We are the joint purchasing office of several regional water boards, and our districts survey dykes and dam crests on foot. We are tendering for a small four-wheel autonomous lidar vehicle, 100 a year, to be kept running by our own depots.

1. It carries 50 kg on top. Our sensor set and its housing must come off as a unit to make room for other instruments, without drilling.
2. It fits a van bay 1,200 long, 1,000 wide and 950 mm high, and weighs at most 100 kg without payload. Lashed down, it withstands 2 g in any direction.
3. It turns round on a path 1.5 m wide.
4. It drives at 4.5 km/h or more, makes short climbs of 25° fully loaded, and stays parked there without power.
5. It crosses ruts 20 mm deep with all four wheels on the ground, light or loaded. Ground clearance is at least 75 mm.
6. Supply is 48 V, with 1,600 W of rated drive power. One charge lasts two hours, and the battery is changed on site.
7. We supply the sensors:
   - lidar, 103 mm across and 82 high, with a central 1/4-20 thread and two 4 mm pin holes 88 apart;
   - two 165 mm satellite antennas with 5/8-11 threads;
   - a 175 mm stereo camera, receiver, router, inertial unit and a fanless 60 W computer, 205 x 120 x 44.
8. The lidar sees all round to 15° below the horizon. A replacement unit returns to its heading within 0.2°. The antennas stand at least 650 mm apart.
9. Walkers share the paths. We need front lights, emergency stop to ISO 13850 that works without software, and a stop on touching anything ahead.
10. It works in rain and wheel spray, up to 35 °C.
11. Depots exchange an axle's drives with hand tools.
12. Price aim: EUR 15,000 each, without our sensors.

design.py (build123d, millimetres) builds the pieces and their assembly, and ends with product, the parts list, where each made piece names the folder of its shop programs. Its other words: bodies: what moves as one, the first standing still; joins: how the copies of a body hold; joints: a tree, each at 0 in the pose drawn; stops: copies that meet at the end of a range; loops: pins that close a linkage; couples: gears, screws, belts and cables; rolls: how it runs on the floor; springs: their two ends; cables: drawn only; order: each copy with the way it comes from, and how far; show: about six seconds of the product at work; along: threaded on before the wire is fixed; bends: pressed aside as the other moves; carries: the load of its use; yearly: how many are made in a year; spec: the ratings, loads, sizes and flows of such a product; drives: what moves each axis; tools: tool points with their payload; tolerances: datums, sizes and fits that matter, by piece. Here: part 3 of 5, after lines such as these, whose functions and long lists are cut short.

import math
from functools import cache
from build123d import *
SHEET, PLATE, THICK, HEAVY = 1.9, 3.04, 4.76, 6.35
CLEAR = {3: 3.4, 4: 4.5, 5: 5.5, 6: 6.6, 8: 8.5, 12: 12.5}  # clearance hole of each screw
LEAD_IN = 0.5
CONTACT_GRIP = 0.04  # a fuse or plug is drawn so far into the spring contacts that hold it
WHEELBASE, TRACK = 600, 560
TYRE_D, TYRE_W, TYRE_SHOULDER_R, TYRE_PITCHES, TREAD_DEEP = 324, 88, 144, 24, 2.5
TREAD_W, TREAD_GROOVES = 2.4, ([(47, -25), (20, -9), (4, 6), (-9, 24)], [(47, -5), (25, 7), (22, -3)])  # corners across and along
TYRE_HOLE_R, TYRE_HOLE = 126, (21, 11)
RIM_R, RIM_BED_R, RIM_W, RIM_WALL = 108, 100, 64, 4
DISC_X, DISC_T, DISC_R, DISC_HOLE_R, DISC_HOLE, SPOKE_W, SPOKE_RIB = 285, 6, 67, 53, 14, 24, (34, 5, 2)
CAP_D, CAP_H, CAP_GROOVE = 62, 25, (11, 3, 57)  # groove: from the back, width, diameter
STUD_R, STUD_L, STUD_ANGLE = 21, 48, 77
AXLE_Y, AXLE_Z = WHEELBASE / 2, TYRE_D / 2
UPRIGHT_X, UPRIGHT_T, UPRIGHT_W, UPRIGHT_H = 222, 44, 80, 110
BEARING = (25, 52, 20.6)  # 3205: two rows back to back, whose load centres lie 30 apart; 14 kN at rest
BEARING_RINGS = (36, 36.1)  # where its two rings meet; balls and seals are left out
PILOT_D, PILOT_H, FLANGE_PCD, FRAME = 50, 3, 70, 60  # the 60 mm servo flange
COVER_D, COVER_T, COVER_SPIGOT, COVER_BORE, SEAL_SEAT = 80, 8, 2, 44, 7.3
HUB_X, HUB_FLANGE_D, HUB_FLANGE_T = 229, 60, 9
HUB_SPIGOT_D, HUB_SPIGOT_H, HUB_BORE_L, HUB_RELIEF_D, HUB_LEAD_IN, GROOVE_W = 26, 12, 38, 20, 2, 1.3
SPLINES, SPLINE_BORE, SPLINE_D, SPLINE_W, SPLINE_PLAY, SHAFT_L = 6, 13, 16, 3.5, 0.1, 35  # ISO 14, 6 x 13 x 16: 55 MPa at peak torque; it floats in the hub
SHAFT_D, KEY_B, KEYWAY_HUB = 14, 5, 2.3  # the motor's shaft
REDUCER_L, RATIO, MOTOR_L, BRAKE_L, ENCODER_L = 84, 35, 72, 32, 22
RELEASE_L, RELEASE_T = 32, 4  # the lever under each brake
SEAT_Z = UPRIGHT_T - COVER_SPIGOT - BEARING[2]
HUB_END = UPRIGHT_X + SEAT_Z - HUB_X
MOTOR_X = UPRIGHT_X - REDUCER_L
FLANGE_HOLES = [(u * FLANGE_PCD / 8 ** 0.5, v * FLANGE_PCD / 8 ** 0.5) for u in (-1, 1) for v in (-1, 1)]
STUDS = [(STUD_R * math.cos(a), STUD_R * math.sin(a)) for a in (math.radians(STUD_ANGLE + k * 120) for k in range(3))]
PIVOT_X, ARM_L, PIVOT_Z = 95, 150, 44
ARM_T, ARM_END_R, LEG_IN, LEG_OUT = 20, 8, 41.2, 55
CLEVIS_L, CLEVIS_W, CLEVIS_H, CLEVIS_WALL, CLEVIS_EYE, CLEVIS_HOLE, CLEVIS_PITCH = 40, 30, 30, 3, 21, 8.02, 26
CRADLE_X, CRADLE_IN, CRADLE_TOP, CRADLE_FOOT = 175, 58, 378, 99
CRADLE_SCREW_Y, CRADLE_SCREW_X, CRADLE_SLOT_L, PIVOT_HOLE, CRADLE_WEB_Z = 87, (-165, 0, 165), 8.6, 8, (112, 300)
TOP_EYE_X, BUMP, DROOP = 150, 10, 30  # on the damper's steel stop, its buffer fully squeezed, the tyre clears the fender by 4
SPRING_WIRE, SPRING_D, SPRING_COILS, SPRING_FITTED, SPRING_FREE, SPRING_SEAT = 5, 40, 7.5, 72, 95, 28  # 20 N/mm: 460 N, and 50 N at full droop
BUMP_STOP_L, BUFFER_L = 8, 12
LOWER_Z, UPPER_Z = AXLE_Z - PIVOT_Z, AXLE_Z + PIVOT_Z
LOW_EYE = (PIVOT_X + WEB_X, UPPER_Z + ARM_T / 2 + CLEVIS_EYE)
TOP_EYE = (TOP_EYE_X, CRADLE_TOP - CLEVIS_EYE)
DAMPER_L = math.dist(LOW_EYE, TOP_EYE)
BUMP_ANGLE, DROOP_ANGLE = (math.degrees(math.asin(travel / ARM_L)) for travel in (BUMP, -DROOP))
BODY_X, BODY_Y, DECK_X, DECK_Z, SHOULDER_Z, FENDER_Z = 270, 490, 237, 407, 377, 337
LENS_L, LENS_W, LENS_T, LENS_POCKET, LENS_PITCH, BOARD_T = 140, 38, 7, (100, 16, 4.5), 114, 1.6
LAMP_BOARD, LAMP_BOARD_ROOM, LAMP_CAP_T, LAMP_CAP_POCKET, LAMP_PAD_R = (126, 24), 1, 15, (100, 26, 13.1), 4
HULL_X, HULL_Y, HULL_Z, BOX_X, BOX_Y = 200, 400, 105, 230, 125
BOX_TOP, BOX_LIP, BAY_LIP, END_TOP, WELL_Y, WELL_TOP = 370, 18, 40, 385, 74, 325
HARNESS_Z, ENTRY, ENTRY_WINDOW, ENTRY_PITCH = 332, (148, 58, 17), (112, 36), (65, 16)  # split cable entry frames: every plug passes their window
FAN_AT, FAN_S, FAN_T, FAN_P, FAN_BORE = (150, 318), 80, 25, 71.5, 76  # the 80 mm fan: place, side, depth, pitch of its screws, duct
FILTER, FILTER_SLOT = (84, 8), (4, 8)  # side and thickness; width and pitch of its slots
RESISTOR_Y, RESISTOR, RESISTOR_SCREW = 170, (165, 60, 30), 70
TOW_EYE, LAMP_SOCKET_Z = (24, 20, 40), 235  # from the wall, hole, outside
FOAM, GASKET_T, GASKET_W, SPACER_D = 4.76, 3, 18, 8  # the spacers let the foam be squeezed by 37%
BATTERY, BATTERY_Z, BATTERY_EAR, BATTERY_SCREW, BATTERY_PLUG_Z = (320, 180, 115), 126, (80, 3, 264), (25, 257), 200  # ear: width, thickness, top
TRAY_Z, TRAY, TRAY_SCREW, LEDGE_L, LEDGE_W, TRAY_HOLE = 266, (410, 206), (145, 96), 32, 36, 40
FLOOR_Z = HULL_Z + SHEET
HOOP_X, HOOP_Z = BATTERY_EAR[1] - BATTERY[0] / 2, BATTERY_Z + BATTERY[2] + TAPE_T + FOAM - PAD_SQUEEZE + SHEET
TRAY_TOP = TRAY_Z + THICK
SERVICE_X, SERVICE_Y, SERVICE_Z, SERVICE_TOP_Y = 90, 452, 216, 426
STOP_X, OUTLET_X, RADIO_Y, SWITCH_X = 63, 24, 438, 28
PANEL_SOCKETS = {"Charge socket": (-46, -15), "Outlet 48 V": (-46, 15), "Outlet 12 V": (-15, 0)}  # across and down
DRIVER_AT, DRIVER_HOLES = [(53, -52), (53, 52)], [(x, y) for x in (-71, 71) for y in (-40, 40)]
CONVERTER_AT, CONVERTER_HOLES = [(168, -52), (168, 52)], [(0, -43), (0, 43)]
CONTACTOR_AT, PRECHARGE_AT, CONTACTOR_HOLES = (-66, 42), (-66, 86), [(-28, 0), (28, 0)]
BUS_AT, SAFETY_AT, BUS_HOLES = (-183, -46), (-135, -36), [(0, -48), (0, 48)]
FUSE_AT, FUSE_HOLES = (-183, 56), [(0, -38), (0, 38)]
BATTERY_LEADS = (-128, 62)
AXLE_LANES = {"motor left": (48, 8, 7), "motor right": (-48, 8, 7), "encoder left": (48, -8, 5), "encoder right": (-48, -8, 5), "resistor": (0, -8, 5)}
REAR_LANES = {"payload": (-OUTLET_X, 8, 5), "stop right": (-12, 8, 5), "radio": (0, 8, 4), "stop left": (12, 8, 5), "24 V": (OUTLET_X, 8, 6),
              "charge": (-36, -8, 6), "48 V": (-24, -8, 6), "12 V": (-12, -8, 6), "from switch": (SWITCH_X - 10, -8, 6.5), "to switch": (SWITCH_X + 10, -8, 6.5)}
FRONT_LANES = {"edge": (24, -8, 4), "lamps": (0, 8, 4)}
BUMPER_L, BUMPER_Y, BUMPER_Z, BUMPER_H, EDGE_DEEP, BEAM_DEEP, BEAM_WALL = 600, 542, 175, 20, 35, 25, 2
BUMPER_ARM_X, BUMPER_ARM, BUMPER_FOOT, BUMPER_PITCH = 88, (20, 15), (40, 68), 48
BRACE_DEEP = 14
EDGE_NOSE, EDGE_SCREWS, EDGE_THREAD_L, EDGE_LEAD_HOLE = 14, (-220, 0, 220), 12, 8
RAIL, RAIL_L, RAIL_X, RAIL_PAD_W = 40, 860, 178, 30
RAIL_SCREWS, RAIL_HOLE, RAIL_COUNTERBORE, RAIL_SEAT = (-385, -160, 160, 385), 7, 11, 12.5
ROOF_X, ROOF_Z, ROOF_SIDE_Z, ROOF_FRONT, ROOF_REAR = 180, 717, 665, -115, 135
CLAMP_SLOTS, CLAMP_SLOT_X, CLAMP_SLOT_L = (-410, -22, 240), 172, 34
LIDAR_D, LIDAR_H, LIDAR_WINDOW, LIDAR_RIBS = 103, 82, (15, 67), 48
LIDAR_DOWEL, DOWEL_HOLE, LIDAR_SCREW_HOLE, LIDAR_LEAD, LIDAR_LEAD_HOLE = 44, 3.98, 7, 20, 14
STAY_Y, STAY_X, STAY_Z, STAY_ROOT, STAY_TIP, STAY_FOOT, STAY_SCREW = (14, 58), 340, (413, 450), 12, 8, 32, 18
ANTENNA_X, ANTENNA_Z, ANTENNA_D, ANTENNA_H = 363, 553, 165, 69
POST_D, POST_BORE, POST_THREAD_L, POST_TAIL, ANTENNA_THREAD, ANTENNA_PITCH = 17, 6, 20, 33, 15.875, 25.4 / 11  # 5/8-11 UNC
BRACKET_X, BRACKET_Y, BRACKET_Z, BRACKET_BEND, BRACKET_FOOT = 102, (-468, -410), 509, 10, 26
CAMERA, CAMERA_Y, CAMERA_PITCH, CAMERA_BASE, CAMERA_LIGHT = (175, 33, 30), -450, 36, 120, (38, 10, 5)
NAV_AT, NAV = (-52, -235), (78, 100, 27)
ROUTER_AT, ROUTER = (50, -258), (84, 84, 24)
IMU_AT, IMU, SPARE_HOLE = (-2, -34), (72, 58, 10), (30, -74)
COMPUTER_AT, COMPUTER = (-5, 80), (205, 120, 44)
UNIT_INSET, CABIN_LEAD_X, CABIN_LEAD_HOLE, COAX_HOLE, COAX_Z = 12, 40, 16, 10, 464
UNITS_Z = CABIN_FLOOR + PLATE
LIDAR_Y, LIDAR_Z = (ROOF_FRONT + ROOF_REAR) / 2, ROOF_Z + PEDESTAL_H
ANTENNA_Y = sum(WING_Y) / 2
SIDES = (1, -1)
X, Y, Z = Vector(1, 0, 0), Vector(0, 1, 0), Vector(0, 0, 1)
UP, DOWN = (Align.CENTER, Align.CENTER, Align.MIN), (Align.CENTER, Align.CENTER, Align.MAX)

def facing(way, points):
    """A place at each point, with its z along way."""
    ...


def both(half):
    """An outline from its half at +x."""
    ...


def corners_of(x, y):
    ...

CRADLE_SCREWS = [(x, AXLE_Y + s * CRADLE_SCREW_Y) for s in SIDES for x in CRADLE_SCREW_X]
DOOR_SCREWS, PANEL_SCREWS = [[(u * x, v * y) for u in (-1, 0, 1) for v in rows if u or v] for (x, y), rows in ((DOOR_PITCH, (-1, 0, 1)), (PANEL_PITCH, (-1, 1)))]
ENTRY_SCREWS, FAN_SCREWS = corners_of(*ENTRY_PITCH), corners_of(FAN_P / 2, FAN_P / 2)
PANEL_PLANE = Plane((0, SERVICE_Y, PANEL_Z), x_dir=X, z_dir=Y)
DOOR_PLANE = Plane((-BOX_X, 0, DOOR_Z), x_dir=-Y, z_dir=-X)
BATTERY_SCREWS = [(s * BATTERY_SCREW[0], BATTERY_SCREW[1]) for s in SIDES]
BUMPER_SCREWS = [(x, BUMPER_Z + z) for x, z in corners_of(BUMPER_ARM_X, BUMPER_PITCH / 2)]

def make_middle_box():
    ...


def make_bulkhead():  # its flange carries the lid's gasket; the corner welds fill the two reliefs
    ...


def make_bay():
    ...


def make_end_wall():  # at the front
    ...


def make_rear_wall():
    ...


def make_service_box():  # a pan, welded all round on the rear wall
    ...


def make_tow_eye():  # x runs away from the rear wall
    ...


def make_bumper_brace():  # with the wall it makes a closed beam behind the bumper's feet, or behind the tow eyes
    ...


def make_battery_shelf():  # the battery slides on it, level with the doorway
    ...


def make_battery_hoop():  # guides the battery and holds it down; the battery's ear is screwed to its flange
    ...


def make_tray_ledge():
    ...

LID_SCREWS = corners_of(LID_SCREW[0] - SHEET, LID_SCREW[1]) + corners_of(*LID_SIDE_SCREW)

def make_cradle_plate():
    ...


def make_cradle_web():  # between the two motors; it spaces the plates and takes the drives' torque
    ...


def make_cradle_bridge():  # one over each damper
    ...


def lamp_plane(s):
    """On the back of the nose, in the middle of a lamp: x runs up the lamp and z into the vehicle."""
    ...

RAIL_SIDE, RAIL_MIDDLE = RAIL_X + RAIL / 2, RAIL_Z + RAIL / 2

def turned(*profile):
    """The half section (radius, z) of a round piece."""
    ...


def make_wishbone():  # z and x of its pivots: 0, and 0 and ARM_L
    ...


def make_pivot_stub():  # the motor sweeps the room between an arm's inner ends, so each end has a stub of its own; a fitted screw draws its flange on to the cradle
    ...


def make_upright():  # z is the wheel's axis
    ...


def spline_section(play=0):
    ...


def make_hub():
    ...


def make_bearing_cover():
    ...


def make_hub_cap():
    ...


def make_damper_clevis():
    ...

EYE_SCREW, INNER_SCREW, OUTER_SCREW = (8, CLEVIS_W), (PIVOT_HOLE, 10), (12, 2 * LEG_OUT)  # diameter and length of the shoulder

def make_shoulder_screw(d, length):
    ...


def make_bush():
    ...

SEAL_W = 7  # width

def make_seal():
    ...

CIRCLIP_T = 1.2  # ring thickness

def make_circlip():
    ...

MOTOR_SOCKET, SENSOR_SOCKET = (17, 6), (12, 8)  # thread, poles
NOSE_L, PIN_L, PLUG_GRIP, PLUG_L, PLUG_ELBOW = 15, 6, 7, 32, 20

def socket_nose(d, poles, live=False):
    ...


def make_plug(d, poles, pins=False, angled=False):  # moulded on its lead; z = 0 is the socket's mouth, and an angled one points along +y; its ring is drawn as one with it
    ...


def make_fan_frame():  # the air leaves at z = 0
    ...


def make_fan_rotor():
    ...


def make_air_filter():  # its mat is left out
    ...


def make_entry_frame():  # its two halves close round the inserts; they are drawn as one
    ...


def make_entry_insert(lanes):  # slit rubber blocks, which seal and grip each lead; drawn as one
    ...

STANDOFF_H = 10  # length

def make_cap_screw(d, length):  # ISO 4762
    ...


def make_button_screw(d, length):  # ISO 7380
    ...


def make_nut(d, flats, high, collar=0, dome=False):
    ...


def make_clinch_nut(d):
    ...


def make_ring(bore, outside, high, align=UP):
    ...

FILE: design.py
def make_grommet(hole, bore, t, lead=0):
    lip, barb = (hole / 2 + over for over in ((2, 0.9) if hole < 20 else (3, 1.8)))
    with BuildPart() as grommet:
        revolve(turned((bore / 2, 2), (lip - 1, 2), (lip, 1), (lip, 0), (hole / 2, 0), (hole / 2, -t), (barb, -t), (barb, -t - 0.5), (hole / 2 - 0.3, -t - 2), (bore / 2, -t - 2)))
        if lead:
            with BuildSketch(Plane.XY.offset(2)):  # its skin, pierced a little under the lead's size
                Circle(bore / 2)
                Circle(0.47 * lead, mode=Mode.SUBTRACT)
            extrude(amount=-1)
    return grommet.part


# ---------------------------------------------------------------- Wheel, gearmotor and damper, as bought

def make_tyre():
    crown, bead, shoulder = TYRE_D / 2, RIM_W / 2, TYRE_W / 2 - 2
    arch = (shoulder ** 2 + (crown - TYRE_SHOULDER_R) ** 2) / (2 * (crown - TYRE_SHOULDER_R))  # the tread's radius across
    tread = lambda deep, half: [(crown - arch + math.sqrt(arch ** 2 - u ** 2) - deep, u) for u in (half, 0, -half)]
    with BuildSketch(Plane.XZ) as carcass:  # up to the grooves' floor
        with BuildLine():
            first, middle, last = tread(TREAD_DEEP, shoulder + 10)
            ThreePointArc(first, middle, last)
            Polyline(last, (0, last[1]), (0, first[1]), first)
        make_face()
    with BuildPart() as pitch:  # the grooves of one pitch, staggered left and right
        for s in SIDES:
            with BuildSketch(Plane.YZ.rotated((0, 0, (1 - s) * 90 / TYRE_PITCHES))):
                for groove in TREAD_GROOVES:
                    with BuildLine():
                        Polyline(*[(v, s * u) for u, v in groove])
                        offset(amount=TREAD_W, kind=Kind.INTERSECTION, side=Side.LEFT)
                    make_face()
            extrude(amount=crown + 3)
        add(revolve(carcass.sketch, mode=Mode.PRIVATE), rotation=(0, 0, 180), mode=Mode.SUBTRACT)
    with BuildPart() as tyre:
        with BuildSketch(Plane.XZ):
            with BuildLine():
                Polyline((RIM_R, -bead), (RIM_R, RIM_WALL - bead), (RIM_BED_R, RIM_WALL - bead), (RIM_BED_R, bead - RIM_WALL), (RIM_R, bead - RIM_WALL), (RIM_R, bead))
                ThreePointArc(*tread(0, shoulder))
                for s in SIDES:
                    inner, outer = (TYRE_HOLE_R - 12, s * (shoulder - 3)), (TYRE_HOLE_R + 12, s * (shoulder + 1))
                    Polyline((RIM_R, s * bead), inner, outer)
                    RadiusArc(outer, (TYRE_SHOULDER_R, s * shoulder), s * 10)
            make_face()
        revolve()
        with BuildSketch(Plane.XY.offset(-TYRE_W)):
            with PolarLocations(TYRE_HOLE_R, TYRE_PITCHES, 180 / TYRE_PITCHES):
                SlotOverall(*TYRE_HOLE)
        extrude(amount=2 * TYRE_W, mode=Mode.SUBTRACT)
        with PolarLocations(0, TYRE_PITCHES):
            add(pitch.part, mode=Mode.SUBTRACT)
    return tyre.part


def make_rim():
    half, inner, disc = RIM_W / 2, RIM_BED_R - RIM_WALL, DISC_X - TRACK / 2
    side = [(RIM_BED_R, half - RIM_WALL), (RIM_R, half - RIM_WALL), (RIM_R, half), (RIM_BED_R, half), (inner, half - RIM_WALL), (inner, 16), (inner - 4, 13)]
    with BuildPart() as rim:
        revolve(turned(*[(r, -z) for r, z in side], *side[::-1]))
        with BuildSketch(Plane.XY.offset(disc)) as star:
            Circle(DISC_R)
            with PolarLocations(0, 2, 45, 180):
                Rectangle(2 * inner - 4, SPOKE_W)
            fillet([v for v in star.vertices() if math.hypot(v.X, v.Y) < DISC_R + 1 and abs(v.Y) > 1], 12)
            Circle(HUB_SPIGOT_D / 2, mode=Mode.SUBTRACT)
            with PolarLocations(DISC_HOLE_R, 4):
                Circle(DISC_HOLE / 2, mode=Mode.SUBTRACT)
            with Locations(*STUDS):
                Circle(CLEAR[8] / 2, mode=Mode.SUBTRACT)
        extrude(amount=DISC_T)
        with BuildSketch(Plane.XY.offset(disc + DISC_T)):
            with PolarLocations(inner - SPOKE_RIB[0] / 2, 2, 45):
                SlotOverall(*SPOKE_RIB[:2])
        extrude(amount=SPOKE_RIB[2])
    return rim.part


def make_reducer_housing():  # z = 0 is its output face
    with BuildPart() as housing:
        for z, high in ((0, 10), (24 - REDUCER_L, 24)):
            with BuildSketch(Plane.XY.offset(z)):
                RectangleRounded(FRAME + 2 * (z == 0), FRAME + 2 * (z == 0), 5)
            extrude(amount=-high)
        Cylinder(FRAME / 2 - 1, REDUCER_L, align=DOWN)
        Cylinder(PILOT_D / 2 - 0.02, PILOT_H, align=UP)
        revolve(turned((0, PILOT_H), (8.53, PILOT_H), (8.53, -12), (24, -12), (24, -50), (5.03, -50), (5.03, -54), (15, -54), (15, 4 - REDUCER_L), (PILOT_D / 2, 4 - REDUCER_L), (PILOT_D / 2, -REDUCER_L), (0, -REDUCER_L)), mode=Mode.SUBTRACT)
        with Locations(*FLANGE_HOLES):
            Hole(5 / 2, 10)  # M5
        with Locations(*facing(-Z, [(x, y, -REDUCER_L) for x, y in FLANGE_HOLES])):
            Hole(4 / 2, 12)  # M4
    return housing.part


def make_reducer_output():
    with BuildPart() as output:
        extrude(spline_section(SPLINE_PLAY), amount=SHAFT_L)
        revolve(turned((SPLINE_D / 2, SHAFT_L - 1), (SPLINE_D / 2, SHAFT_L), (SPLINE_D / 2 - 1, SHAFT_L)), mode=Mode.SUBTRACT)  # lead-in
        revolve(turned((0, -25), (5.05, -25), (5.05, -35), (23, -35), (23, -12.1), (8.5, -12.1), (8.5, PILOT_H + 1), (0, PILOT_H + 1)))
    return output.part


MOTOR_SHAFT_L = 26


def make_reducer_input():
    bottom = MOTOR_SHAFT_L - REDUCER_L
    with BuildPart() as sun:
        revolve(turned((0, -25.1), (5, -25.1), (5, -54.1), (14, -54.1), (14, 5 - REDUCER_L), (SHAFT_D / 2, 5 - REDUCER_L), (SHAFT_D / 2, bottom), (0, bottom)))
        with Locations((0, 0, bottom)):
            Box(SHAFT_D / 2 + KEYWAY_HUB, KEY_B, MOTOR_SHAFT_L, align=(Align.MIN, Align.CENTER, Align.MAX), mode=Mode.SUBTRACT)
    return sun.part


def motor_section(z):
    with BuildSketch(Plane.XY.offset(z)) as section:
        Rectangle(FRAME, FRAME)
        with GridLocations(FRAME, FRAME, 2, 2):
            RectangleRounded(20, 20, 4, mode=Mode.SUBTRACT)
    return section.sketch


def make_motor_case():  # z = 0 is its flange; -x is up
    with BuildPart() as case:
        with BuildSketch():
            RectangleRounded(FRAME, FRAME, 5)
            with Locations(*FLANGE_HOLES):
                Circle(CLEAR[4] / 2, mode=Mode.SUBTRACT)
        extrude(amount=-7)
        extrude(motor_section(-7), amount=7 - MOTOR_L)
        Cylinder(PILOT_D / 2 - 0.02, PILOT_H, align=UP)
        revolve(turned((0, PILOT_H), (7.53, PILOT_H), (7.53, -10), (26, -10), (26, 8 - MOTOR_L), (5.03, 8 - MOTOR_L), (5.03, -MOTOR_L), (0, -MOTOR_L)), mode=Mode.SUBTRACT)
    return case.part


def make_motor_stator():
    with BuildPart() as stator:
        revolve(turned((14.5, -18), (16, -18), (16, -12), (24, -12), (24, -18), (26, -18), (26, -56), (24, -56), (24, -62), (16, -62), (16, -56), (14.5, -56)))
    return stator.part


def make_motor_rotor():
    shaft, end = SHAFT_D / 2, 8 - MOTOR_L - BRAKE_L - ENCODER_L
    with BuildPart() as rotor:
        revolve(turned((0, MOTOR_SHAFT_L), (shaft - LEAD_IN, MOTOR_SHAFT_L), (shaft, MOTOR_SHAFT_L - LEAD_IN), (shaft, PILOT_H), (7.5, PILOT_H), (7.5, -10.1), (10, -10.1), (10, -18), (14, -18), (14, -56), (10, -56),
                       (10, 8.1 - MOTOR_L), (5, 8.1 - MOTOR_L), (5, -MOTOR_L - 3), (22, -MOTOR_L - 3), (22, -MOTOR_L - 7), (5, -MOTOR_L - 7), (5, end + 2), (16, end + 2), (16, end), (0, end)))  # magnets, brake disc, code disc
        with Locations((0, 0, MOTOR_SHAFT_L - 2)):
            Box(shaft + 2, KEY_B, 16, align=(Align.MIN, Align.CENTER, Align.MAX))  # its key
    return rotor.part


BRAKE_Z, ENCODER_Z = -MOTOR_L - BRAKE_L / 2, -MOTOR_L - BRAKE_L - ENCODER_L / 2
MOTOR_SOCKETS = {name: Plane((-FRAME / 2, 0, z), x_dir=Z, z_dir=-X).location for name, z in (("motor", BRAKE_Z), ("encoder", ENCODER_Z))}
RELEASE_AT = Plane((FRAME / 2, 0, BRAKE_Z), x_dir=Y, z_dir=X).location


def release_pin(play=0):
    with BuildPart() as pin:
        revolve(turned((0, 0.2), (4 + play, 0.2), (4 + play, play - 4), (6 + play, play - 4), (6 + play, -7 - play), (0, -7 - play)))
    return pin.part


def make_motor_brake():
    z = -MOTOR_L
    with BuildPart() as brake:
        extrude(motor_section(z), amount=-BRAKE_L)
        revolve(turned((0, z), (23, z), (23, z - 7.2), (5.5, z - 7.2), (5.5, z - BRAKE_L), (0, z - BRAKE_L)), mode=Mode.SUBTRACT)
        with Locations(MOTOR_SOCKETS["motor"]):
            add(socket_nose(*MOTOR_SOCKET))
        with Locations(RELEASE_AT):
            add(release_pin(0.05), mode=Mode.SUBTRACT)
    return brake.part


def make_brake_lever():  # a quarter turn lifts the brake's plate, and the cam stays past its centre
    with BuildPart() as lever:
        add(release_pin())
        with BuildSketch(Plane.XY.offset(0.2)):
            Circle(7)
            SlotCenterPoint((RELEASE_L / 2, 0), (RELEASE_L - 4, 0), 8)
        extrude(amount=RELEASE_T)
    return lever.part


def make_motor_encoder():
    z = -MOTOR_L - BRAKE_L
    with BuildPart() as encoder:
        extrude(motor_section(z), amount=-ENCODER_L)
        revolve(turned((0, z), (22, z), (22, z + 4 - ENCODER_L), (0, z + 4 - ENCODER_L)), mode=Mode.SUBTRACT)
        with Locations(MOTOR_SOCKETS["encoder"]):
            add(socket_nose(*SENSOR_SOCKET))
    return encoder.part


def damper_length(angle):
    """Eye to eye, with the wishbones lifted by angle."""
    eye = Vector(LOW_EYE[0] - PIVOT_X, LOW_EYE[1] - UPPER_Z).rotate(Axis.Z, angle)
    return math.dist((eye.X + PIVOT_X, eye.Y + UPPER_Z), TOP_EYE)


DAMPER_IN, DAMPER_OUT = DAMPER_L - damper_length(BUMP_ANGLE), damper_length(DROOP_ANGLE) - DAMPER_L
TUBE_Z = SPRING_SEAT + BUMP_STOP_L + DAMPER_IN  # the tube meets the rod's steel collar at full bump
PISTON_Z = TUBE_Z + 5 + DAMPER_OUT  # and the piston at full droop
SEAT_R = SPRING_D / 2 + 1


def damper_eye(z):
    with BuildPart() as eye:
        with Locations(*facing(Y, [(0, 0, z)])):
            Cylinder(10, 14)
            Cylinder(6.5, CLEVIS_W - 2 * CLEVIS_WALL - 0.3)
    return eye.part


def make_damper_rod():  # z = 0 is its eye
    with BuildPart() as rod:
        revolve(turned((0, 6), (6, 6), (6, SPRING_SEAT - 4), (SEAT_R, SPRING_SEAT - 4), (SEAT_R, SPRING_SEAT), (7, SPRING_SEAT), (7, SPRING_SEAT + BUMP_STOP_L), (4, SPRING_SEAT + BUMP_STOP_L),
                       (4, PISTON_Z), (8.95, PISTON_Z), (8.95, PISTON_Z + 8), (0, PISTON_Z + 8)))
        add(damper_eye(0))
        with Locations(*facing(Y, [(0, 0, 0)])):
            Hole(EYE_SCREW[0] / 2 + 0.03)
    return rod.part


def make_damper_tube():
    seat = SPRING_SEAT + SPRING_FITTED
    with BuildPart() as tube:
        revolve(turned((4.05, TUBE_Z), (12, TUBE_Z), (12, seat), (SEAT_R, seat), (SEAT_R, seat + 6), (12, seat + 6), (12, DAMPER_L - 17), (6, DAMPER_L - 14), (6, DAMPER_L - 6), (0, DAMPER_L - 6), (0, seat), (9, seat), (9, TUBE_Z + 5), (4.05, TUBE_Z + 5)))
        with Locations((0, 0, seat)), PolarLocations(SEAT_R, 6):  # the upper seat is the threaded collar that sets the preload; these take the hook spanner
            Cylinder(1.5, 6, align=UP, mode=Mode.SUBTRACT)
        add(damper_eye(DAMPER_L))
        with Locations(*facing(Y, [(0, 0, DAMPER_L)])):
            Hole(EYE_SCREW[0] / 2 + 0.03)
    return tube.part


def make_damper_buffer():  # round the steel collar, which stops the tube when a third of the buffer is squeezed
    with BuildPart() as buffer:
        revolve(turned((7, 0), (12, 0), (12, BUMP_STOP_L), (10, BUFFER_L), (7, BUFFER_L)))
    return buffer.part


def make_damper_spring():
    with BuildPart() as spring:
        with BuildLine():
            coil = Helix((SPRING_FITTED - SPRING_WIRE) / SPRING_COILS, SPRING_FITTED - SPRING_WIRE, (SPRING_D - SPRING_WIRE) / 2, center=(0, 0, SPRING_WIRE / 2))
        with BuildSketch(Plane(coil @ 0, z_dir=coil % 0)):
            Circle(SPRING_WIRE / 2)
        sweep(is_frenet=True)
    return spring.part


# ---------------------------------------------------------------- Electric units, as bought

def make_unit(body, foot, holes, plugs=(), studs=(), fins=0, fuses=()):
    """A case on a foot 3 thick with M4 clearance holes. Plugs (x, y, long, wide) and studs (x, y) stand on it; fins run round it, and fuses (y, z, size) go into its side at -x."""
    with BuildPart() as unit:
        with BuildSketch():
            RectangleRounded(*foot, 3)
            with Locations(*holes):
                Circle(CLEAR[4] / 2, mode=Mode.SUBTRACT)
        extrude(amount=3)
        with BuildSketch():
            RectangleRounded(*body[:2], min(body[:2]) / 2 - 0.5 if body[0] == body[1] else 3)
        extrude(amount=body[2])
        for k in range(fins):
            with BuildSketch(Plane.XY.offset(FIN_PITCH * (k + 1))):
                Rectangle(*body[:2])
                Rectangle(body[0] - 2 * FIN_DEEP, body[1] - 2 * FIN_DEEP, mode=Mode.SUBTRACT)
            extrude(amount=FIN_PITCH - 2, mode=Mode.SUBTRACT)
        with BuildSketch(Plane.XY.offset(body[2])):
            for x, y, long, wide in plugs:
                with Locations((x, y)):
                    Rectangle(long, wide)
            for stud in studs:
                with Locations(stud):
                    RegularPolygon(5, 6, major_radius=False)
        extrude(amount=PLUG_H)
        for y, z, (wide, high) in fuses:
            with Locations((-body[0] / 2, y, z)):
                Box(2 * FUSE_IN, wide, high, mode=Mode.SUBTRACT)
    return unit.part


def in_row(pitch, *names):
    """The place of each name in an even row."""
    return {name: pitch * (k - (len(names) - 1) / 2) for k, name in enumerate(names)}


PLUG_H, FIN_PITCH, FIN_DEEP = 7, 6, 8
DRIVER, CONVERTER, CONTACTOR, PRECHARGE, SAFETY, BUS, FUSE = (130, 96, 30), (70, 74, 30), (42, 42, 42), (44, 24, 20), (36, 84, 30), (44, 84, 20), (44, 64, 20)
DRIVER_PLUGS = {name: (x, 0) for name, x in in_row(14, "motor right", "encoder right", "resistor", "supply", "motor left", "encoder left", "safety", "bus", "link").items()}
CONVERTER_PLUGS = {name: (0, y) for name, y in in_row(22, "control", "in", "out").items()}
SAFETY_PLUGS = {name: (0, y) for name, y in in_row(11.5, "edge", "front driver", "supply", "board", "rear driver", "stop left", "stop right").items()}
CONTACTOR_STUDS, CONTACTOR_PLUGS = {"in": (0, -10), "out": (0, 10)}, {"coil": (13, 0), "taps": (-13, 0)}
PRECHARGE_PLUGS = {"coil": (12, 0), "taps": (-12, 0)}
BUS_STUDS = {name: (-10, y) for name, y in in_row(22, "drives", "to contactor", "from switch", "ground").items()}
BUS_PLUGS = {name: (11, y) for name, y in in_row(17, "front driver", "12 V", "24 V", "rear driver", "48 V").items()}
FUSE_STUDS, FUSE_PLUGS = {"in": (-10, -16), "out": (10, -16)}, {"charge in": (-10, 16), "charge out": (10, 16)}
MAXI, BLADE, FUSE_IN, FUSE_OUT = (29, 9), (19, 5), 8, 10  # blade fuses: width and thickness; so far in their holder, and so far out of it
MAIN_FUSE, CHARGE_FUSE, OUTLET_FUSES = (-16, 8, MAXI), (16, 8, BLADE), [(y, 4 + 7 * (k % 2), BLADE) for k, y in enumerate(range(-28, 29, 14))]
BATTERY_POLES = {name: BATTERY_LEADS[1] + y for name, y in in_row(9, "minus", "plus", "charge").items()}


def sized(plugs, long, wide):
    return [(*place, long, wide) for place in plugs.values()]


def make_driver():
    return make_unit(DRIVER, (152, DRIVER[1]), DRIVER_HOLES, [(*place, 11, 26 - 1.5 * k) for k, place in enumerate(DRIVER_PLUGS.values())], fins=4)  # no two plugs are alike


def make_converter():
    return make_unit(CONVERTER, (30, 96), CONVERTER_HOLES, sized(CONVERTER_PLUGS, 18, 10), fins=4)


def make_contactor():
    return make_unit(CONTACTOR, (66, 16), CONTACTOR_HOLES, sized(CONTACTOR_PLUGS, 6, 9), CONTACTOR_STUDS.values())


def make_precharge_unit():
    return make_unit(PRECHARGE, (66, 16), CONTACTOR_HOLES, sized(PRECHARGE_PLUGS, 8, 12))


def make_safety_relay():
    return make_unit(SAFETY, (20, 106), BUS_HOLES, sized(SAFETY_PLUGS, 20, 8))


def make_bus_block():
    return make_unit(BUS, (20, 106), BUS_HOLES, sized(BUS_PLUGS, 16, 10), BUS_STUDS.values(), fuses=OUTLET_FUSES)


def make_fuse_holder():
    return make_unit(FUSE, (20, 86), FUSE_HOLES, sized(FUSE_PLUGS, 10, 12), FUSE_STUDS.values(), fuses=[MAIN_FUSE, CHARGE_FUSE])


def make_blade_fuse(size):  # z = 0 is the holder's face
    with BuildPart() as fuse:
        Box(size[0], size[1] + CONTACT_GRIP, FUSE_IN, align=DOWN)
        chamfer(fuse.edges().group_by(Axis.Z)[0], LEAD_IN)
        Box(size[0], size[1] - 1, FUSE_OUT, align=UP)
    return fuse.part


def make_brake_resistor():  # in an aluminium case, on the bay's floor
    with BuildPart() as resistor:
        Box(*RESISTOR, align=UP)
        with Locations(*[(0, s * RESISTOR[1] / 2, FIN_PITCH * (k + 1)) for s in SIDES for k in range(4)]):
            Box(RESISTOR[0], 6, 3, mode=Mode.SUBTRACT)
        with Locations((0, 0, RESISTOR[2])):
            Cylinder(6, PLUG_H, align=UP)  # gland
        with Locations(*both([(RESISTOR_SCREW, 0)])):
            Hole(4 / 2, 8)  # M4
    return resistor.part


def make_block(size, radius=0):
    with BuildPart() as block:
        Box(*size, align=UP)
        if radius:
            fillet(block.edges().filter_by(Axis.Z), radius)
    return block.part


def make_battery():
    end, (wide, t, top) = -BATTERY[0] / 2, BATTERY_EAR
    with BuildPart() as battery:
        add(make_block(BATTERY, 5))
        chamfer([edge for k in (0, -1) for edge in battery.edges().group_by(Axis.Z)[k]], 3)
        with BuildSketch(Plane.YZ.offset(end)):  # the ear
            with Locations((0, top - BATTERY_Z)):
                RectangleRounded(wide, 40, 4, align=(Align.CENTER, Align.MAX))
            with Locations(*[(y, z - BATTERY_Z) for y, z in BATTERY_SCREWS]):
                Circle(CLEAR[6] / 2, mode=Mode.SUBTRACT)
        extrude(amount=t)
        with BuildSketch(Plane.XY.offset(40)):  # the handle
            with Locations((end, 0)):
                RectangleRounded(70, 110, 12)
                with Locations((-13, 0)):
                    RectangleRounded(26, 92, 4, mode=Mode.SUBTRACT)
        extrude(amount=12)
        with Locations((end, BATTERY_LEADS[1], BATTERY_PLUG_Z - BATTERY_Z)):
            Box(2 * PLUG_H, 30, 18)  # keyed power and charge plug
    return battery.part


RECEIVER, SMA_D, SMA_PITCH, SMA_L, RADIO_L = (14, 20, 24), 6.35, 25.4 / 36, 8, 110  # 1/4-36 UNS


def make_radio_receiver():  # z = 0 lies under the sheet that its jack stands through
    with BuildPart() as receiver:
        Box(*RECEIVER, align=DOWN)
        fillet(receiver.edges().filter_by(Axis.Z), 2)
        Cylinder(SMA_D / 2, SHEET + SMA_L - 1, align=UP)
    return receiver.part


def make_radio_antenna():  # its sealed foot is the jack's nut
    with BuildPart() as antenna:
        revolve(turned((SMA_D / 2, 0), (6, 0), (6, 20), (4.5, 26), (3.5, RADIO_L - 2), (2, RADIO_L), (0, RADIO_L), (0, SMA_L), (SMA_D / 2, SMA_L)))
    return antenna.part


SWITCH_DEEP, SWITCH_STUD = 41, (10, 28, 31)  # across, up, and behind the panel's front


def make_switch_body():
    across, up, deep = SWITCH_STUD
    with BuildPart() as body:
        revolve(turned((0, -SWITCH_DEEP), (21, -SWITCH_DEEP), (21, -PLATE), (11, -PLATE), (11, 12), (5.05, 12), (5.05, -5), (8.05, -5), (8.05, -8), (0, -8)))
        with Locations(*facing(-Y, both([(across, 0, -deep)]))):
            Cylinder(5, up, align=UP)  # terminals
    return body.part


def make_switch_knob():
    with BuildPart() as knob:
        revolve(turned((0, -7.9), (8, -7.9), (8, -5.1), (5, -5.1), (5, 12.1), (10, 12.1), (10, 16), (0, 16)))
        with BuildSketch(Plane.XY.offset(16)):
            SlotOverall(20, 7)
        extrude(amount=12)
    return knob.part


def make_sensing_edge():  # its back lies at y = 0
    with BuildPart() as edge:
        with BuildSketch(Plane.YZ) as section:
            half = [(0, BUMPER_H / 2), (-EDGE_THREAD_L, BUMPER_H / 2), (-EDGE_DEEP, EDGE_NOSE / 2)]  # it tapers from its rail to its nose
            Polygon(*half, *[(y, -z) for y, z in half[::-1]], align=None)
            fillet(section.vertices().group_by(Axis.X)[0], 4)
            with Locations((-EDGE_DEEP + 12, 0)):
                Circle(4, mode=Mode.SUBTRACT)
        extrude(amount=BUMPER_L / 2, both=True)
        for s in SIDES:
            with Locations((s * (BUMPER_L / 2 - 2), -EDGE_DEEP + 12, 0)):
                Box(4, 10, 10)  # end plugs
        with Locations(*facing(Y, [(x, 0, 0) for x in EDGE_SCREWS])):
            Hole(4 / 2, EDGE_THREAD_L)  # M4, in its aluminium rail
    return edge.part


LIDAR_SOCKET = Pos(0, LIDAR_LEAD) * Rot(180, 0, 0)


def make_lidar_base():
    with BuildPart() as base:
        revolve(turned((0, 0), (LIDAR_D / 2 - 1, 0), (LIDAR_D / 2, 1), (LIDAR_D / 2, LIDAR_WINDOW[0]), (8, LIDAR_WINDOW[0]), (8, 40), (0, 40)))
        with Locations(*facing(-Z, [(0, 0, 0)])):
            Hole(6.35 / 2, 11)  # 1/4-20 UNC
        with GridLocations(2 * LIDAR_DOWEL, 0, 2, 1):
            Hole(4.05 / 2, 6.5)
        with Locations(LIDAR_SOCKET):
            add(socket_nose(*SENSOR_SOCKET))
    return base.part


def make_lidar_cap():
    with BuildPart() as cap:
        Cylinder(LIDAR_D / 2, LIDAR_H - LIDAR_WINDOW[1], align=UP)
        fillet(cap.edges().group_by(Axis.Z)[-1], 6)
        with Locations((0, 0, 7)), PolarLocations(LIDAR_D / 2, LIDAR_RIBS):  # the ribs of its rim
            Box(3, 2.5, LIDAR_H, align=UP, mode=Mode.SUBTRACT)
    return cap.part

def make_lidar_head():
    high = LIDAR_WINDOW[1] - LIDAR_WINDOW[0] - 0.4
    with BuildPart() as head:
        Cylinder(LIDAR_D / 2 - 7, high, align=UP)
        Cylinder(8.03, 40 - LIDAR_WINDOW[0] + 1, align=UP, mode=Mode.SUBTRACT)
        with Locations(*facing(-Y, [(x, -LIDAR_D / 2, high / 2) for x in (-15, 15)])):
            Hole(12, 20)  # emitter and detector lenses
    return head.part


ANTENNA_RIM = (34, 6)  # above its seat, high
MCX = (3.5, 4, 5, 20)  # the jack's diameter and length in the plug; the plug's diameter and length


def make_antenna_base():
    rim = ANTENNA_D / 2
    with BuildPart() as base:
        revolve(turned((ANTENNA_THREAD / 2, 0), (13, 0), (16, 4), (24, 17), (32, 22), (rim - 6, ANTENNA_RIM[0] - 4), (rim, ANTENNA_RIM[0]), (0, ANTENNA_RIM[0]), (0, POST_THREAD_L + 2), (ANTENNA_THREAD / 2, POST_THREAD_L + 2)))
        with Locations((0, 0, POST_THREAD_L + 2)):  # its MCX jack, in the middle of the thread
            Cylinder(MCX[0] / 2, MCX[1] + 2, align=DOWN)
    return base.part


def make_antenna_plug():  # it passes the post's bore and the grommet, and swivels on the jack while the antenna is screwed on
    jack, grip, d, length = MCX
    with BuildPart() as plug:
        Cylinder(d / 2, length, align=DOWN)
        Hole((jack - CONTACT_GRIP) / 2, grip)
    return plug.part


def make_antenna_dome():
    rim, (low, band) = ANTENNA_D / 2, ANTENNA_RIM
    with BuildPart() as dome:
        with BuildSketch(Plane.XZ) as section:
            with BuildLine():
                Polyline((0, ANTENNA_H), (0, low), (rim, low), (rim, low + band))
                TangentArc((0, ANTENNA_H), (rim, low + band), tangent=(1, 0))
            make_face()
            fillet(section.vertices().group_by(Axis.X)[-1].sort_by(Axis.Y)[-1], 6)
        revolve()
    return dome.part


# Keyed ports of the cabin's units: the side, the place along it and the kind
PORT, PORT_DEEP, LEAD_PLUG_L = {"Ethernet": (12, 9), "USB A": (12, 5), "USB C": (9, 3), "Supply": (7, 7), "Bus": (10, 4), "Jack": (6, 5)}, 8, 18
CAMERA_PORT = (Y, CAMERA_BASE / 2, "USB C")
NAV_PORTS, IMU_PORTS = {"computer": (Y, -28, "Ethernet")}, {"computer": (-X, 0, "USB C")}
ROUTER_PORTS = {"computer": (Y, 5, "Ethernet"), "console": (-Y, -21, "Jack"), "supply": (-Y, -9, "Jack"), "spare": (-Y, 15, "Ethernet")}
COMPUTER_PORTS = {"navigation": (-Y, -88, "Ethernet"), "inertial": (-Y, -70, "USB A"), "router": (-Y, 60, "Ethernet"), "camera": (-Y, 80, "USB A"),
                  "supply": (Y, 45, "Supply"), "lidar": (Y, 5, "Ethernet"), "bus": (Y, -35, "Bus")}


def port_place(size, side, along):
    """On the side of a unit that stands on z = 0, at half its height; z of the place looks out."""
    across = X if side.Y else Y
    return Plane(Vector(side.X * size[0], side.Y * size[1], size[2]) / 2 + across * along, x_dir=across, z_dir=side).location


def make_lead_plug(kind):  # z = 0 is the port's mouth
    wide, high = PORT[kind]
    with BuildPart() as plug:
        Box(wide, high + CONTACT_GRIP, PORT_DEEP, align=DOWN)
        chamfer(plug.edges().group_by(Axis.Z)[0], LEAD_IN)
        Box(wide + 1, max(high + 1, 6), LEAD_PLUG_L, align=UP)
    return plug.part


def make_camera_body():  # it stands on z = 0 and looks along -y
    long, deep, high = CAMERA
    with BuildPart() as camera:
        with BuildSketch(Plane.XZ):
            with Locations((0, high / 2)):
                RectangleRounded(long, high, 10)
        extrude(amount=deep / 2, both=True)
        with BuildSketch(Plane.XZ.offset(deep / 2)):
            with Locations((0, high / 2)):
                RectangleRounded(long - 4, high - 4, 8)
        extrude(amount=-3, mode=Mode.SUBTRACT)
        with BuildSketch(Plane.XZ.offset(deep / 2 - 6)):  # the seam behind its bezel
            with Locations((0, high / 2)):
                Rectangle(long, high)
                RectangleRounded(long - 1.2, high - 1.2, 9.4, mode=Mode.SUBTRACT)
        extrude(amount=-0.8, mode=Mode.SUBTRACT)
        with GridLocations(CAMERA_PITCH, 0, 2, 1):
            Hole(3 / 2, 7)  # M3
        with Locations(port_place(CAMERA, *CAMERA_PORT[:2])):
            Box(*PORT[CAMERA_PORT[2]], PORT_DEEP, align=DOWN, mode=Mode.SUBTRACT)
    return camera.part


def make_camera_face():
    long, deep, high = CAMERA
    with BuildPart() as face:
        with BuildSketch(Plane.XZ.offset(deep / 2)):
            with Locations((0, high / 2)):
                RectangleRounded(long - 4, high - 4, 8)
        extrude(amount=-3)
        with Locations(*facing(-Y, both([(CAMERA_BASE / 2, -deep / 2, high / 2)]))):
            CounterSinkHole(5, 9, 2.5, 140)  # the two lenses
        with Locations((CAMERA_LIGHT[0], -deep / 2, high / 2)):  # the window of its status light
            Box(CAMERA_LIGHT[1], 1, CAMERA_LIGHT[2], mode=Mode.SUBTRACT)
    return face.part


def make_cabin_unit(size, radius, ports, seams=()):
    """A boxed unit with four M3 holes below and these ports. A seam runs round it in each of the planes."""
    with BuildPart() as unit:
        add(make_block(size, radius))
        chamfer(unit.edges().group_by(Axis.Z)[-1], 1.5)
        for plane in seams:
            outline = section(unit.part, plane, mode=Mode.PRIVATE)
            with BuildSketch(plane):
                add(plane.to_local_coords(outline))
                offset(amount=-0.6, mode=Mode.SUBTRACT)
            extrude(amount=0.4, both=True, mode=Mode.SUBTRACT)
        with Locations(*corners_of(size[0] / 2 - UNIT_INSET, size[1] / 2 - UNIT_INSET)):
            Hole(3 / 2, 7)
        for side, along, kind in ports.values():
            with Locations(port_place(size, side, along)):
                Box(*PORT[kind], PORT_DEEP, align=DOWN, mode=Mode.SUBTRACT)
    return unit.part


NAV_JACK, JACK_L, COAX_PLUG_L = 28, 9, 16
NAV_SEAMS, ROUTER_SEAMS, COMPUTER_SEAMS = [Plane.XZ.offset(s * (NAV[1] / 2 - 4)) for s in SIDES], [Plane.XY.offset(4)], [Plane.YZ.offset(s * (COMPUTER[0] / 2 - 7)) for s in SIDES]  # of end plates and base


def make_coax_jack():
    with BuildPart() as jack:
        with BuildSketch():
            RegularPolygon(6, 6, major_radius=False)
        extrude(amount=3)
        Cylinder(SMA_D / 2, JACK_L, align=UP)
    return jack.part


def make_coax_plug():  # z = 0 is the jack's end
    with BuildPart() as plug:
        with BuildSketch(Plane.XY.offset(-5)):
            RegularPolygon(4, 6, major_radius=False)
        extrude(amount=8)
        Cylinder(2.5, COAX_PLUG_L, align=UP)
        Cylinder(SMA_D / 2, 5, align=DOWN, mode=Mode.SUBTRACT)
    return plug.part


# ---------------------------------------------------------------- Places

HALF_TURN = Rot(0, 0, 180)
ENDS = [HALF_TURN, Location()]  # front and rear, for what is drawn at the rear
AXLES = [Pos(0, -AXLE_Y, 0) * HALF_TURN, Pos(0, AXLE_Y, 0)]
CORNERS = [("front left", 1, -1), ("front right", -1, -1), ("rear left", 1, 1), ("rear right", -1, 1)]  # name, side, end


def each(*places):
    """These places of the left corner, at all four corners."""
    return [Pos(0, e * AXLE_Y, 0) * Rot(0, 0, 90 - 90 * s) * p for _, s, e in CORNERS for p in places]


def axle(x):
    return Pos(x, 0, AXLE_Z) * Rot(0, 90, 0)


def copies(piece, places):
    return [place * piece for place in places]


def spots(z, points):
    return [(x, y, z) for x, y in points]


def across(way, x, y, z):
    return Plane((x, y, z), x_dir=X, z_dir=way).location


ARMS = [Pos(PIVOT_X, 0, LOWER_Z), Pos(PIVOT_X, 0, UPPER_Z) * Rot(180, 0, 0)]
PIVOTS = [(z, s) for z in (LOWER_Z, UPPER_Z) for s in SIDES]
CLEVISES = [Pos(LOW_EYE[0], 0, LOW_EYE[1] - CLEVIS_EYE), Pos(TOP_EYE_X, 0, CRADLE_TOP) * Rot(180, 0, 0)]
DAMPER = Pos(LOW_EYE[0], 0, LOW_EYE[1]) * Rot(0, -math.degrees(math.atan2(LOW_EYE[0] - TOP_EYE[0], TOP_EYE[1] - LOW_EYE[1])), 0)
CAP_X = DISC_X + DISC_T
LAMPS, LAMP_BACK = [lamp_plane(s).location for s in SIDES], LENS_T + GASKET_T + LAMP_CAP_T
LAMP_SCREWS = [p * Pos(s * LENS_PITCH / 2, 0, LAMP_BACK) for p in LAMPS for s in SIDES]
PANEL_AT = PANEL_PLANE.location * Pos(0, 0, GASKET_T)
SWITCH_AT = PANEL_AT * Pos(SWITCH_X, 0, PLATE)
STOPS = [Pos(s * STOP_X, SERVICE_TOP_Y, END_TOP) * Rot(0, 0, 90) for s in SIDES]
SOCKETS = {**{name: PANEL_AT * Pos(place) for name, place in PANEL_SOCKETS.items()}, "Lamp socket": across(-Y, 0, SHEET - HULL_Y, LAMP_SOCKET_Z),
           **{name: Pos(s * OUTLET_X, SERVICE_TOP_Y, END_TOP - SHEET) * HALF_TURN for name, s in (("Outlet 24 V", 1), ("CAN socket", -1))}}
PLUGS = {"Power plug": "Outlet 24 V", "CAN plug": "CAN socket", "Lamp plug": "Lamp socket"}
MOUTH = Pos(0, 0, NOSE_L)
RADIO_AT = Pos(0, RADIO_Y, END_TOP)
LEDGES = [p * Pos(s * TRAY_SCREW[0], 0, 0) for p in ENDS for s in SIDES]
ENTRIES = [across(way, 0, y, HARNESS_Z) for way, y in ((-Y, -BOX_Y), (Y, BOX_Y), (-Y, HULL_Y - SHEET))]  # on the bays' side of both bulkheads and of the rear wall
AIR_IN, AIR_OUT = [p * across(Y, FAN_AT[0], BOX_Y, FAN_AT[1]) for p in ENDS]
DOOR_AT = DOOR_PLANE.location
CLAMPS = [(s * RAIL_X, y) for s in SIDES for y in CLAMP_SLOTS[::2]]
WINGS = [Location(), Pos(0, 2 * ANTENNA_Y, 0) * HALF_TURN]
STAYS = [wing * Pos(0, y, 0) for wing in WINGS for y in STAY_Y]
STAY_SCREWS = [stay * Plane((RAIL_SIDE, STAY_SCREW, RAIL_MIDDLE), x_dir=Y, z_dir=X).location for stay in STAYS]
PEDESTAL_AT, LIDAR_AT = Pos(0, LIDAR_Y, ROOF_Z), Pos(0, LIDAR_Y, LIDAR_Z)
BOARD_Z = TRAY_TOP + STANDOFF_H
LID_Z = BOX_TOP + GASKET_T
CRADLE_OUT = CRADLE_IN + THICK
BRACE_Y = SHEET - HULL_Y + BRACE_DEEP


def masts(z):
    return [Pos(s * ANTENNA_X, ANTENNA_Y, z) for s in SIDES]


def in_holder(place, size, y, z, _):
    """A fuse's place in the side of its holder that faces the battery door."""
    return Plane((place[0] - size[0] / 2, place[1] + y, TRAY_TOP + z), x_dir=Y, z_dir=-X).location


OUTLET_FUSES_AT = dict(zip(BUS_PLUGS, [in_holder(BUS_AT, BUS, *fuse) for fuse in OUTLET_FUSES]))
JACKS = facing(-Y, [(NAV_AT[0] + s * NAV_JACK, NAV_AT[1] - NAV[1] / 2, UNITS_Z + NAV[2] / 2) for s in SIDES])
LIDAR_PLUG_AT = LIDAR_AT * LIDAR_SOCKET * MOUTH
PLUGGED_PORTS = {"camera": (Pos(0, CAMERA_Y, BRACKET_Z), CAMERA, CAMERA_PORT), "navigation": (Pos(*NAV_AT, UNITS_Z), NAV, NAV_PORTS["computer"]),
                 "router": (Pos(*ROUTER_AT, UNITS_Z), ROUTER, ROUTER_PORTS["computer"]), "inertial": (Pos(*IMU_AT, UNITS_Z), IMU, IMU_PORTS["computer"]),
                 **{f"computer {name}": (Pos(*COMPUTER_AT, UNITS_Z), COMPUTER, port) for name, port in COMPUTER_PORTS.items()}}
PORTS_AT = {name: place * port_place(size, side, along) for name, (place, size, (side, along, _)) in PLUGGED_PORTS.items()}


def ports_of(kind):
    return [name for name, (*_, port) in PLUGGED_PORTS.items() if port[2] == kind]


def lead_plugs(kind):
    return copies(make_lead_plug(kind), [PORTS_AT[name] for name in ports_of(kind)])


if __name__ == "__main__":
    assembly = Compound(children=[
        Location() * make_middle_box(),  # Middle box-1
        *copies(make_bulkhead(), [p * Pos(0, BOX_Y, 0) for p in ENDS]),  # Bulkhead
        *copies(make_bay(), ENDS),  # Bay
        HALF_TURN * make_end_wall(),  # End wall-1
        Location() * make_rear_wall(),  # Rear wall-1
        Location() * make_service_box(),  # Service box-1
        *copies(make_tow_eye(), [Plane((s * BUMPER_ARM_X - THICK / 2, HULL_Y, BUMPER_Z), x_dir=Y, z_dir=X).location for s in SIDES]),  # Tow eye
        *copies(make_bumper_brace(), [p * Pos(0, SHEET - HULL_Y, BUMPER_Z) for p in ENDS[::-1]]),  # Bumper brace
        Location() * make_battery_shelf(),  # Battery shelf-1
        Location() * make_battery_hoop(),  # Battery hoop-1
        *copies(make_tray_ledge(), LEDGES),  # Tray ledge
        *copies(make_clinch_nut(6), [p * q for p in ENDS for q in facing(Z, spots(FLOOR_Z, CRADLE_SCREWS))]),  # Cradle nut
        *copies(make_clinch_nut(6), facing(-Z, [(s * RAIL_X, y, DECK_Z - 2 * SHEET) for y in RAIL_SCREWS for s in SIDES])),  # Rail nut
        *copies(make_clinch_nut(6), facing(Y, [(x, SHEET - HULL_Y, z) for x, z in BUMPER_SCREWS])),  # Bumper nut
        *copies(make_clinch_nut(5), facing(X, [(HOOP_X + SHEET, y, z) for y, z in BATTERY_SCREWS])),  # Battery nut
        *copies(make_clinch_nut(4), [DOOR_AT * p for p in facing(-Z, spots(-SHEET, DOOR_SCREWS))]),  # Door nut
        *copies(make_clinch_nut(4), facing(-Z, spots(BOX_TOP - SHEET, LID_SCREWS))),  # Lid nut
        *copies(make_clinch_nut(4), [p * across(-Z, 0, TRAY_SCREW[1], TRAY_Z - SHEET) for p in LEDGES]),  # Tray nut
        *copies(make_clinch_nut(4), [p * q for p in ENTRIES for q in facing(-Z, spots(-SHEET, ENTRY_SCREWS))]),  # Entry nut
        *copies(make_clinch_nut(4), [p * q for p in (AIR_IN, AIR_OUT) for q in facing(-Z, spots(-SHEET, FAN_SCREWS))]),  # Filter nut
        *copies(make_clinch_nut(4), [PANEL_PLANE.location * p for p in facing(-Z, spots(-SHEET, PANEL_SCREWS))]),  # Panel nut
        *copies(make_entry_frame(), ENTRIES),  # Entry frame
        ENTRIES[0] * make_entry_insert(AXLE_LANES | FRONT_LANES),  # Front entry insert-1
        across(-Y, 0, BOX_Y + ENTRY[2], HARNESS_Z) * make_entry_insert(AXLE_LANES | REAR_LANES),  # Rear entry insert-1
        ENTRIES[2] * make_entry_insert(REAR_LANES),  # Tail entry insert-1
        *copies(make_button_screw(4, 25), [p * Pos(q) for p in ENTRIES for q in spots(ENTRY[2], ENTRY_SCREWS)]),  # Entry screw
        AIR_IN * make_fan_frame(),  # Fan frame-1
        AIR_IN * make_fan_rotor(),  # Fan rotor-1
        *copies(make_air_filter(), [AIR_IN * Pos(0, 0, FAN_T), AIR_OUT]),  # Air filter
        *copies(make_button_screw(4, 40), [AIR_IN * Pos(p) for p in spots(FAN_T + FILTER[1], FAN_SCREWS)]),  # Fan screw
        *copies(make_button_screw(4, 12), [AIR_OUT * Pos(p) for p in spots(FILTER[1], FAN_SCREWS)]),  # Filter screw
        *copies(make_brake_resistor(), [p * Pos(0, RESISTOR_Y, FLOOR_Z) for p in ENDS]),  # Brake resistor
        *copies(make_button_screw(4, 8), [p * q for p in ENDS for q in facing(-Z, both([(RESISTOR_SCREW, RESISTOR_Y, HULL_Z)]))]),  # Resistor screw
        *copies(make_grommet(COAX_HOLE, 7, SHEET), [across(way, BUMPER_ARM_X, y, BUMPER_Z) for way, y in ((-Y, -HULL_Y), (Y, BRACE_Y))]),  # Edge grommet

        *copies(make_cradle_plate(), [p * q for p in AXLES for q in ENDS]),  # Cradle plate
        *copies(make_cradle_bridge(), each(Pos(0, 0, CRADLE_TOP))),  # Cradle bridge
        *copies(make_cradle_web(), [p * Pos(-THICK / 2, 0, CRADLE_WEB_Z[0]) * Rot(0, 90, 0) for p in AXLES]),  # Cradle web
        *copies(make_button_screw(6, 12), [p * q for p in ENDS for q in facing(-Z, spots(HULL_Z - THICK, CRADLE_SCREWS))]),  # Cradle screw
        *copies(make_wishbone(), each(*ARMS)),  # Wishbone
        *copies(make_bush(), each(*[across(s * Y, PIVOT_X, s * LEG_OUT, z) for z, s in PIVOTS])),  # Pivot bush
        *copies(make_pivot_stub(), each(*[across(-s * Y, PIVOT_X, s * CRADLE_IN, z) for z, s in PIVOTS])),  # Pivot stub
        *copies(make_shoulder_screw(*INNER_SCREW), each(*[across(s * Y, PIVOT_X, s * (CRADLE_OUT - INNER_SCREW[1]), z) for z, s in PIVOTS])),  # Inner pivot screw
        *copies(make_bush(), each(*[across(s * Y, PIVOT_X + ARM_L, s * UPRIGHT_W / 2, z) for z, s in PIVOTS])),  # Upright bush
        *copies(make_shoulder_screw(*OUTER_SCREW), each(*[across(Y, PIVOT_X + ARM_L, -LEG_OUT, z) for z in (LOWER_Z, UPPER_Z)])),  # Outer pivot screw
        *copies(make_nut(10, 16, 8.4, 3), each(*[across(-Y, PIVOT_X + ARM_L, -LEG_OUT, z) for z in (LOWER_Z, UPPER_Z)])),  # Pivot nut
        *copies(make_damper_clevis(), each(*CLEVISES)),  # Damper clevis
        *copies(make_cap_screw(5, 10), each(*[p * Pos(s * CLEVIS_PITCH / 2, 0, CLEVIS_WALL) for p in CLEVISES for s in SIDES])),  # Clevis screw
        *copies(make_shoulder_screw(*EYE_SCREW), each(*[across(Y, x, -CLEVIS_W / 2, z) for x, z in (LOW_EYE, TOP_EYE)])),  # Eye screw
        *copies(make_nut(6, 10, 5.2, 1.8), each(*[across(-Y, x, -CLEVIS_W / 2, z) for x, z in (LOW_EYE, TOP_EYE)])),  # Eye nut
        *copies(make_damper_tube(), each(DAMPER)),  # Damper tube
        *copies(make_damper_rod(), each(DAMPER)),  # Damper rod
        *copies(make_damper_spring(), each(DAMPER * Pos(0, 0, SPRING_SEAT))),  # Damper spring
        *copies(make_damper_buffer(), each(DAMPER * Pos(0, 0, SPRING_SEAT))),  # Damper buffer

        *copies(make_upright(), each(axle(UPRIGHT_X))),  # Upright
        *copies(make_ring(BEARING_RINGS[1], *BEARING[1:]), each(axle(UPRIGHT_X + SEAT_Z))),  # Bearing outer ring
        *copies(make_ring(BEARING[0], BEARING_RINGS[0], BEARING[2]), each(axle(UPRIGHT_X + SEAT_Z))),  # Bearing inner ring
        *copies(make_bearing_cover(), each(axle(UPRIGHT_X + UPRIGHT_T))),  # Bearing cover
        *copies(make_seal(), each(axle(UPRIGHT_X + UPRIGHT_T + COVER_T - SEAL_SEAT + SEAL_W) * Rot(180, 0, 0))),  # Hub seal
        *copies(make_hub(), each(axle(HUB_X))),  # Hub
        *copies(make_circlip(), each(axle(HUB_X + HUB_END - CIRCLIP_T))),  # Hub circlip
        *copies(make_reducer_housing(), each(axle(UPRIGHT_X))),  # Reducer housing
        *copies(make_reducer_output(), each(axle(UPRIGHT_X))),  # Reducer output
        *copies(make_reducer_input(), each(axle(UPRIGHT_X))),  # Reducer input
        *copies(make_cap_screw(5, 60), each(*[axle(UPRIGHT_X + UPRIGHT_T + COVER_T) * Pos(p) for p in FLANGE_HOLES])),  # Reducer screw
        *copies(make_motor_case(), each(axle(MOTOR_X))),  # Motor case
        *copies(make_motor_stator(), each(axle(MOTOR_X))),  # Motor stator
        *copies(make_motor_rotor(), each(axle(MOTOR_X))),  # Motor rotor
        *copies(make_motor_brake(), each(axle(MOTOR_X))),  # Motor brake
        *copies(make_motor_encoder(), each(axle(MOTOR_X))),  # Motor encoder
        *copies(make_brake_lever(), each(axle(MOTOR_X) * RELEASE_AT)),  # Brake lever
        *copies(make_plug(*MOTOR_SOCKET), each(axle(MOTOR_X) * MOTOR_SOCKETS["motor"] * MOUTH)),  # Motor plug
        *copies(make_plug(*SENSOR_SOCKET), each(axle(MOTOR_X) * MOTOR_SOCKETS["encoder"] * MOUTH)),  # Encoder plug
        *copies(make_cap_screw(4, 16), each(*[axle(MOTOR_X - 7) * Pos(p) * Rot(180, 0, 0) for p in FLANGE_HOLES])),  # Motor screw
        *copies(make_ring(0, 8, STUD_L, DOWN), each(*[axle(DISC_X - HUB_FLANGE_T + STUD_L + 0.5) * Pos(p) for p in STUDS])),  # Wheel stud
        *copies(make_rim(), each(axle(TRACK / 2))),  # Rim
        *copies(make_tyre(), each(axle(TRACK / 2))),  # Tyre
        *copies(make_hub_cap(), each(axle(CAP_X))),  # Hub cap
        *copies(make_nut(8, 13, 6.4, 3.4, dome=True), each(*[axle(CAP_X + CAP_H) * Pos(p) for p in STUDS])),  # Wheel nut

        Pos(0, 0, BATTERY_Z) * make_battery(),  # Battery-1
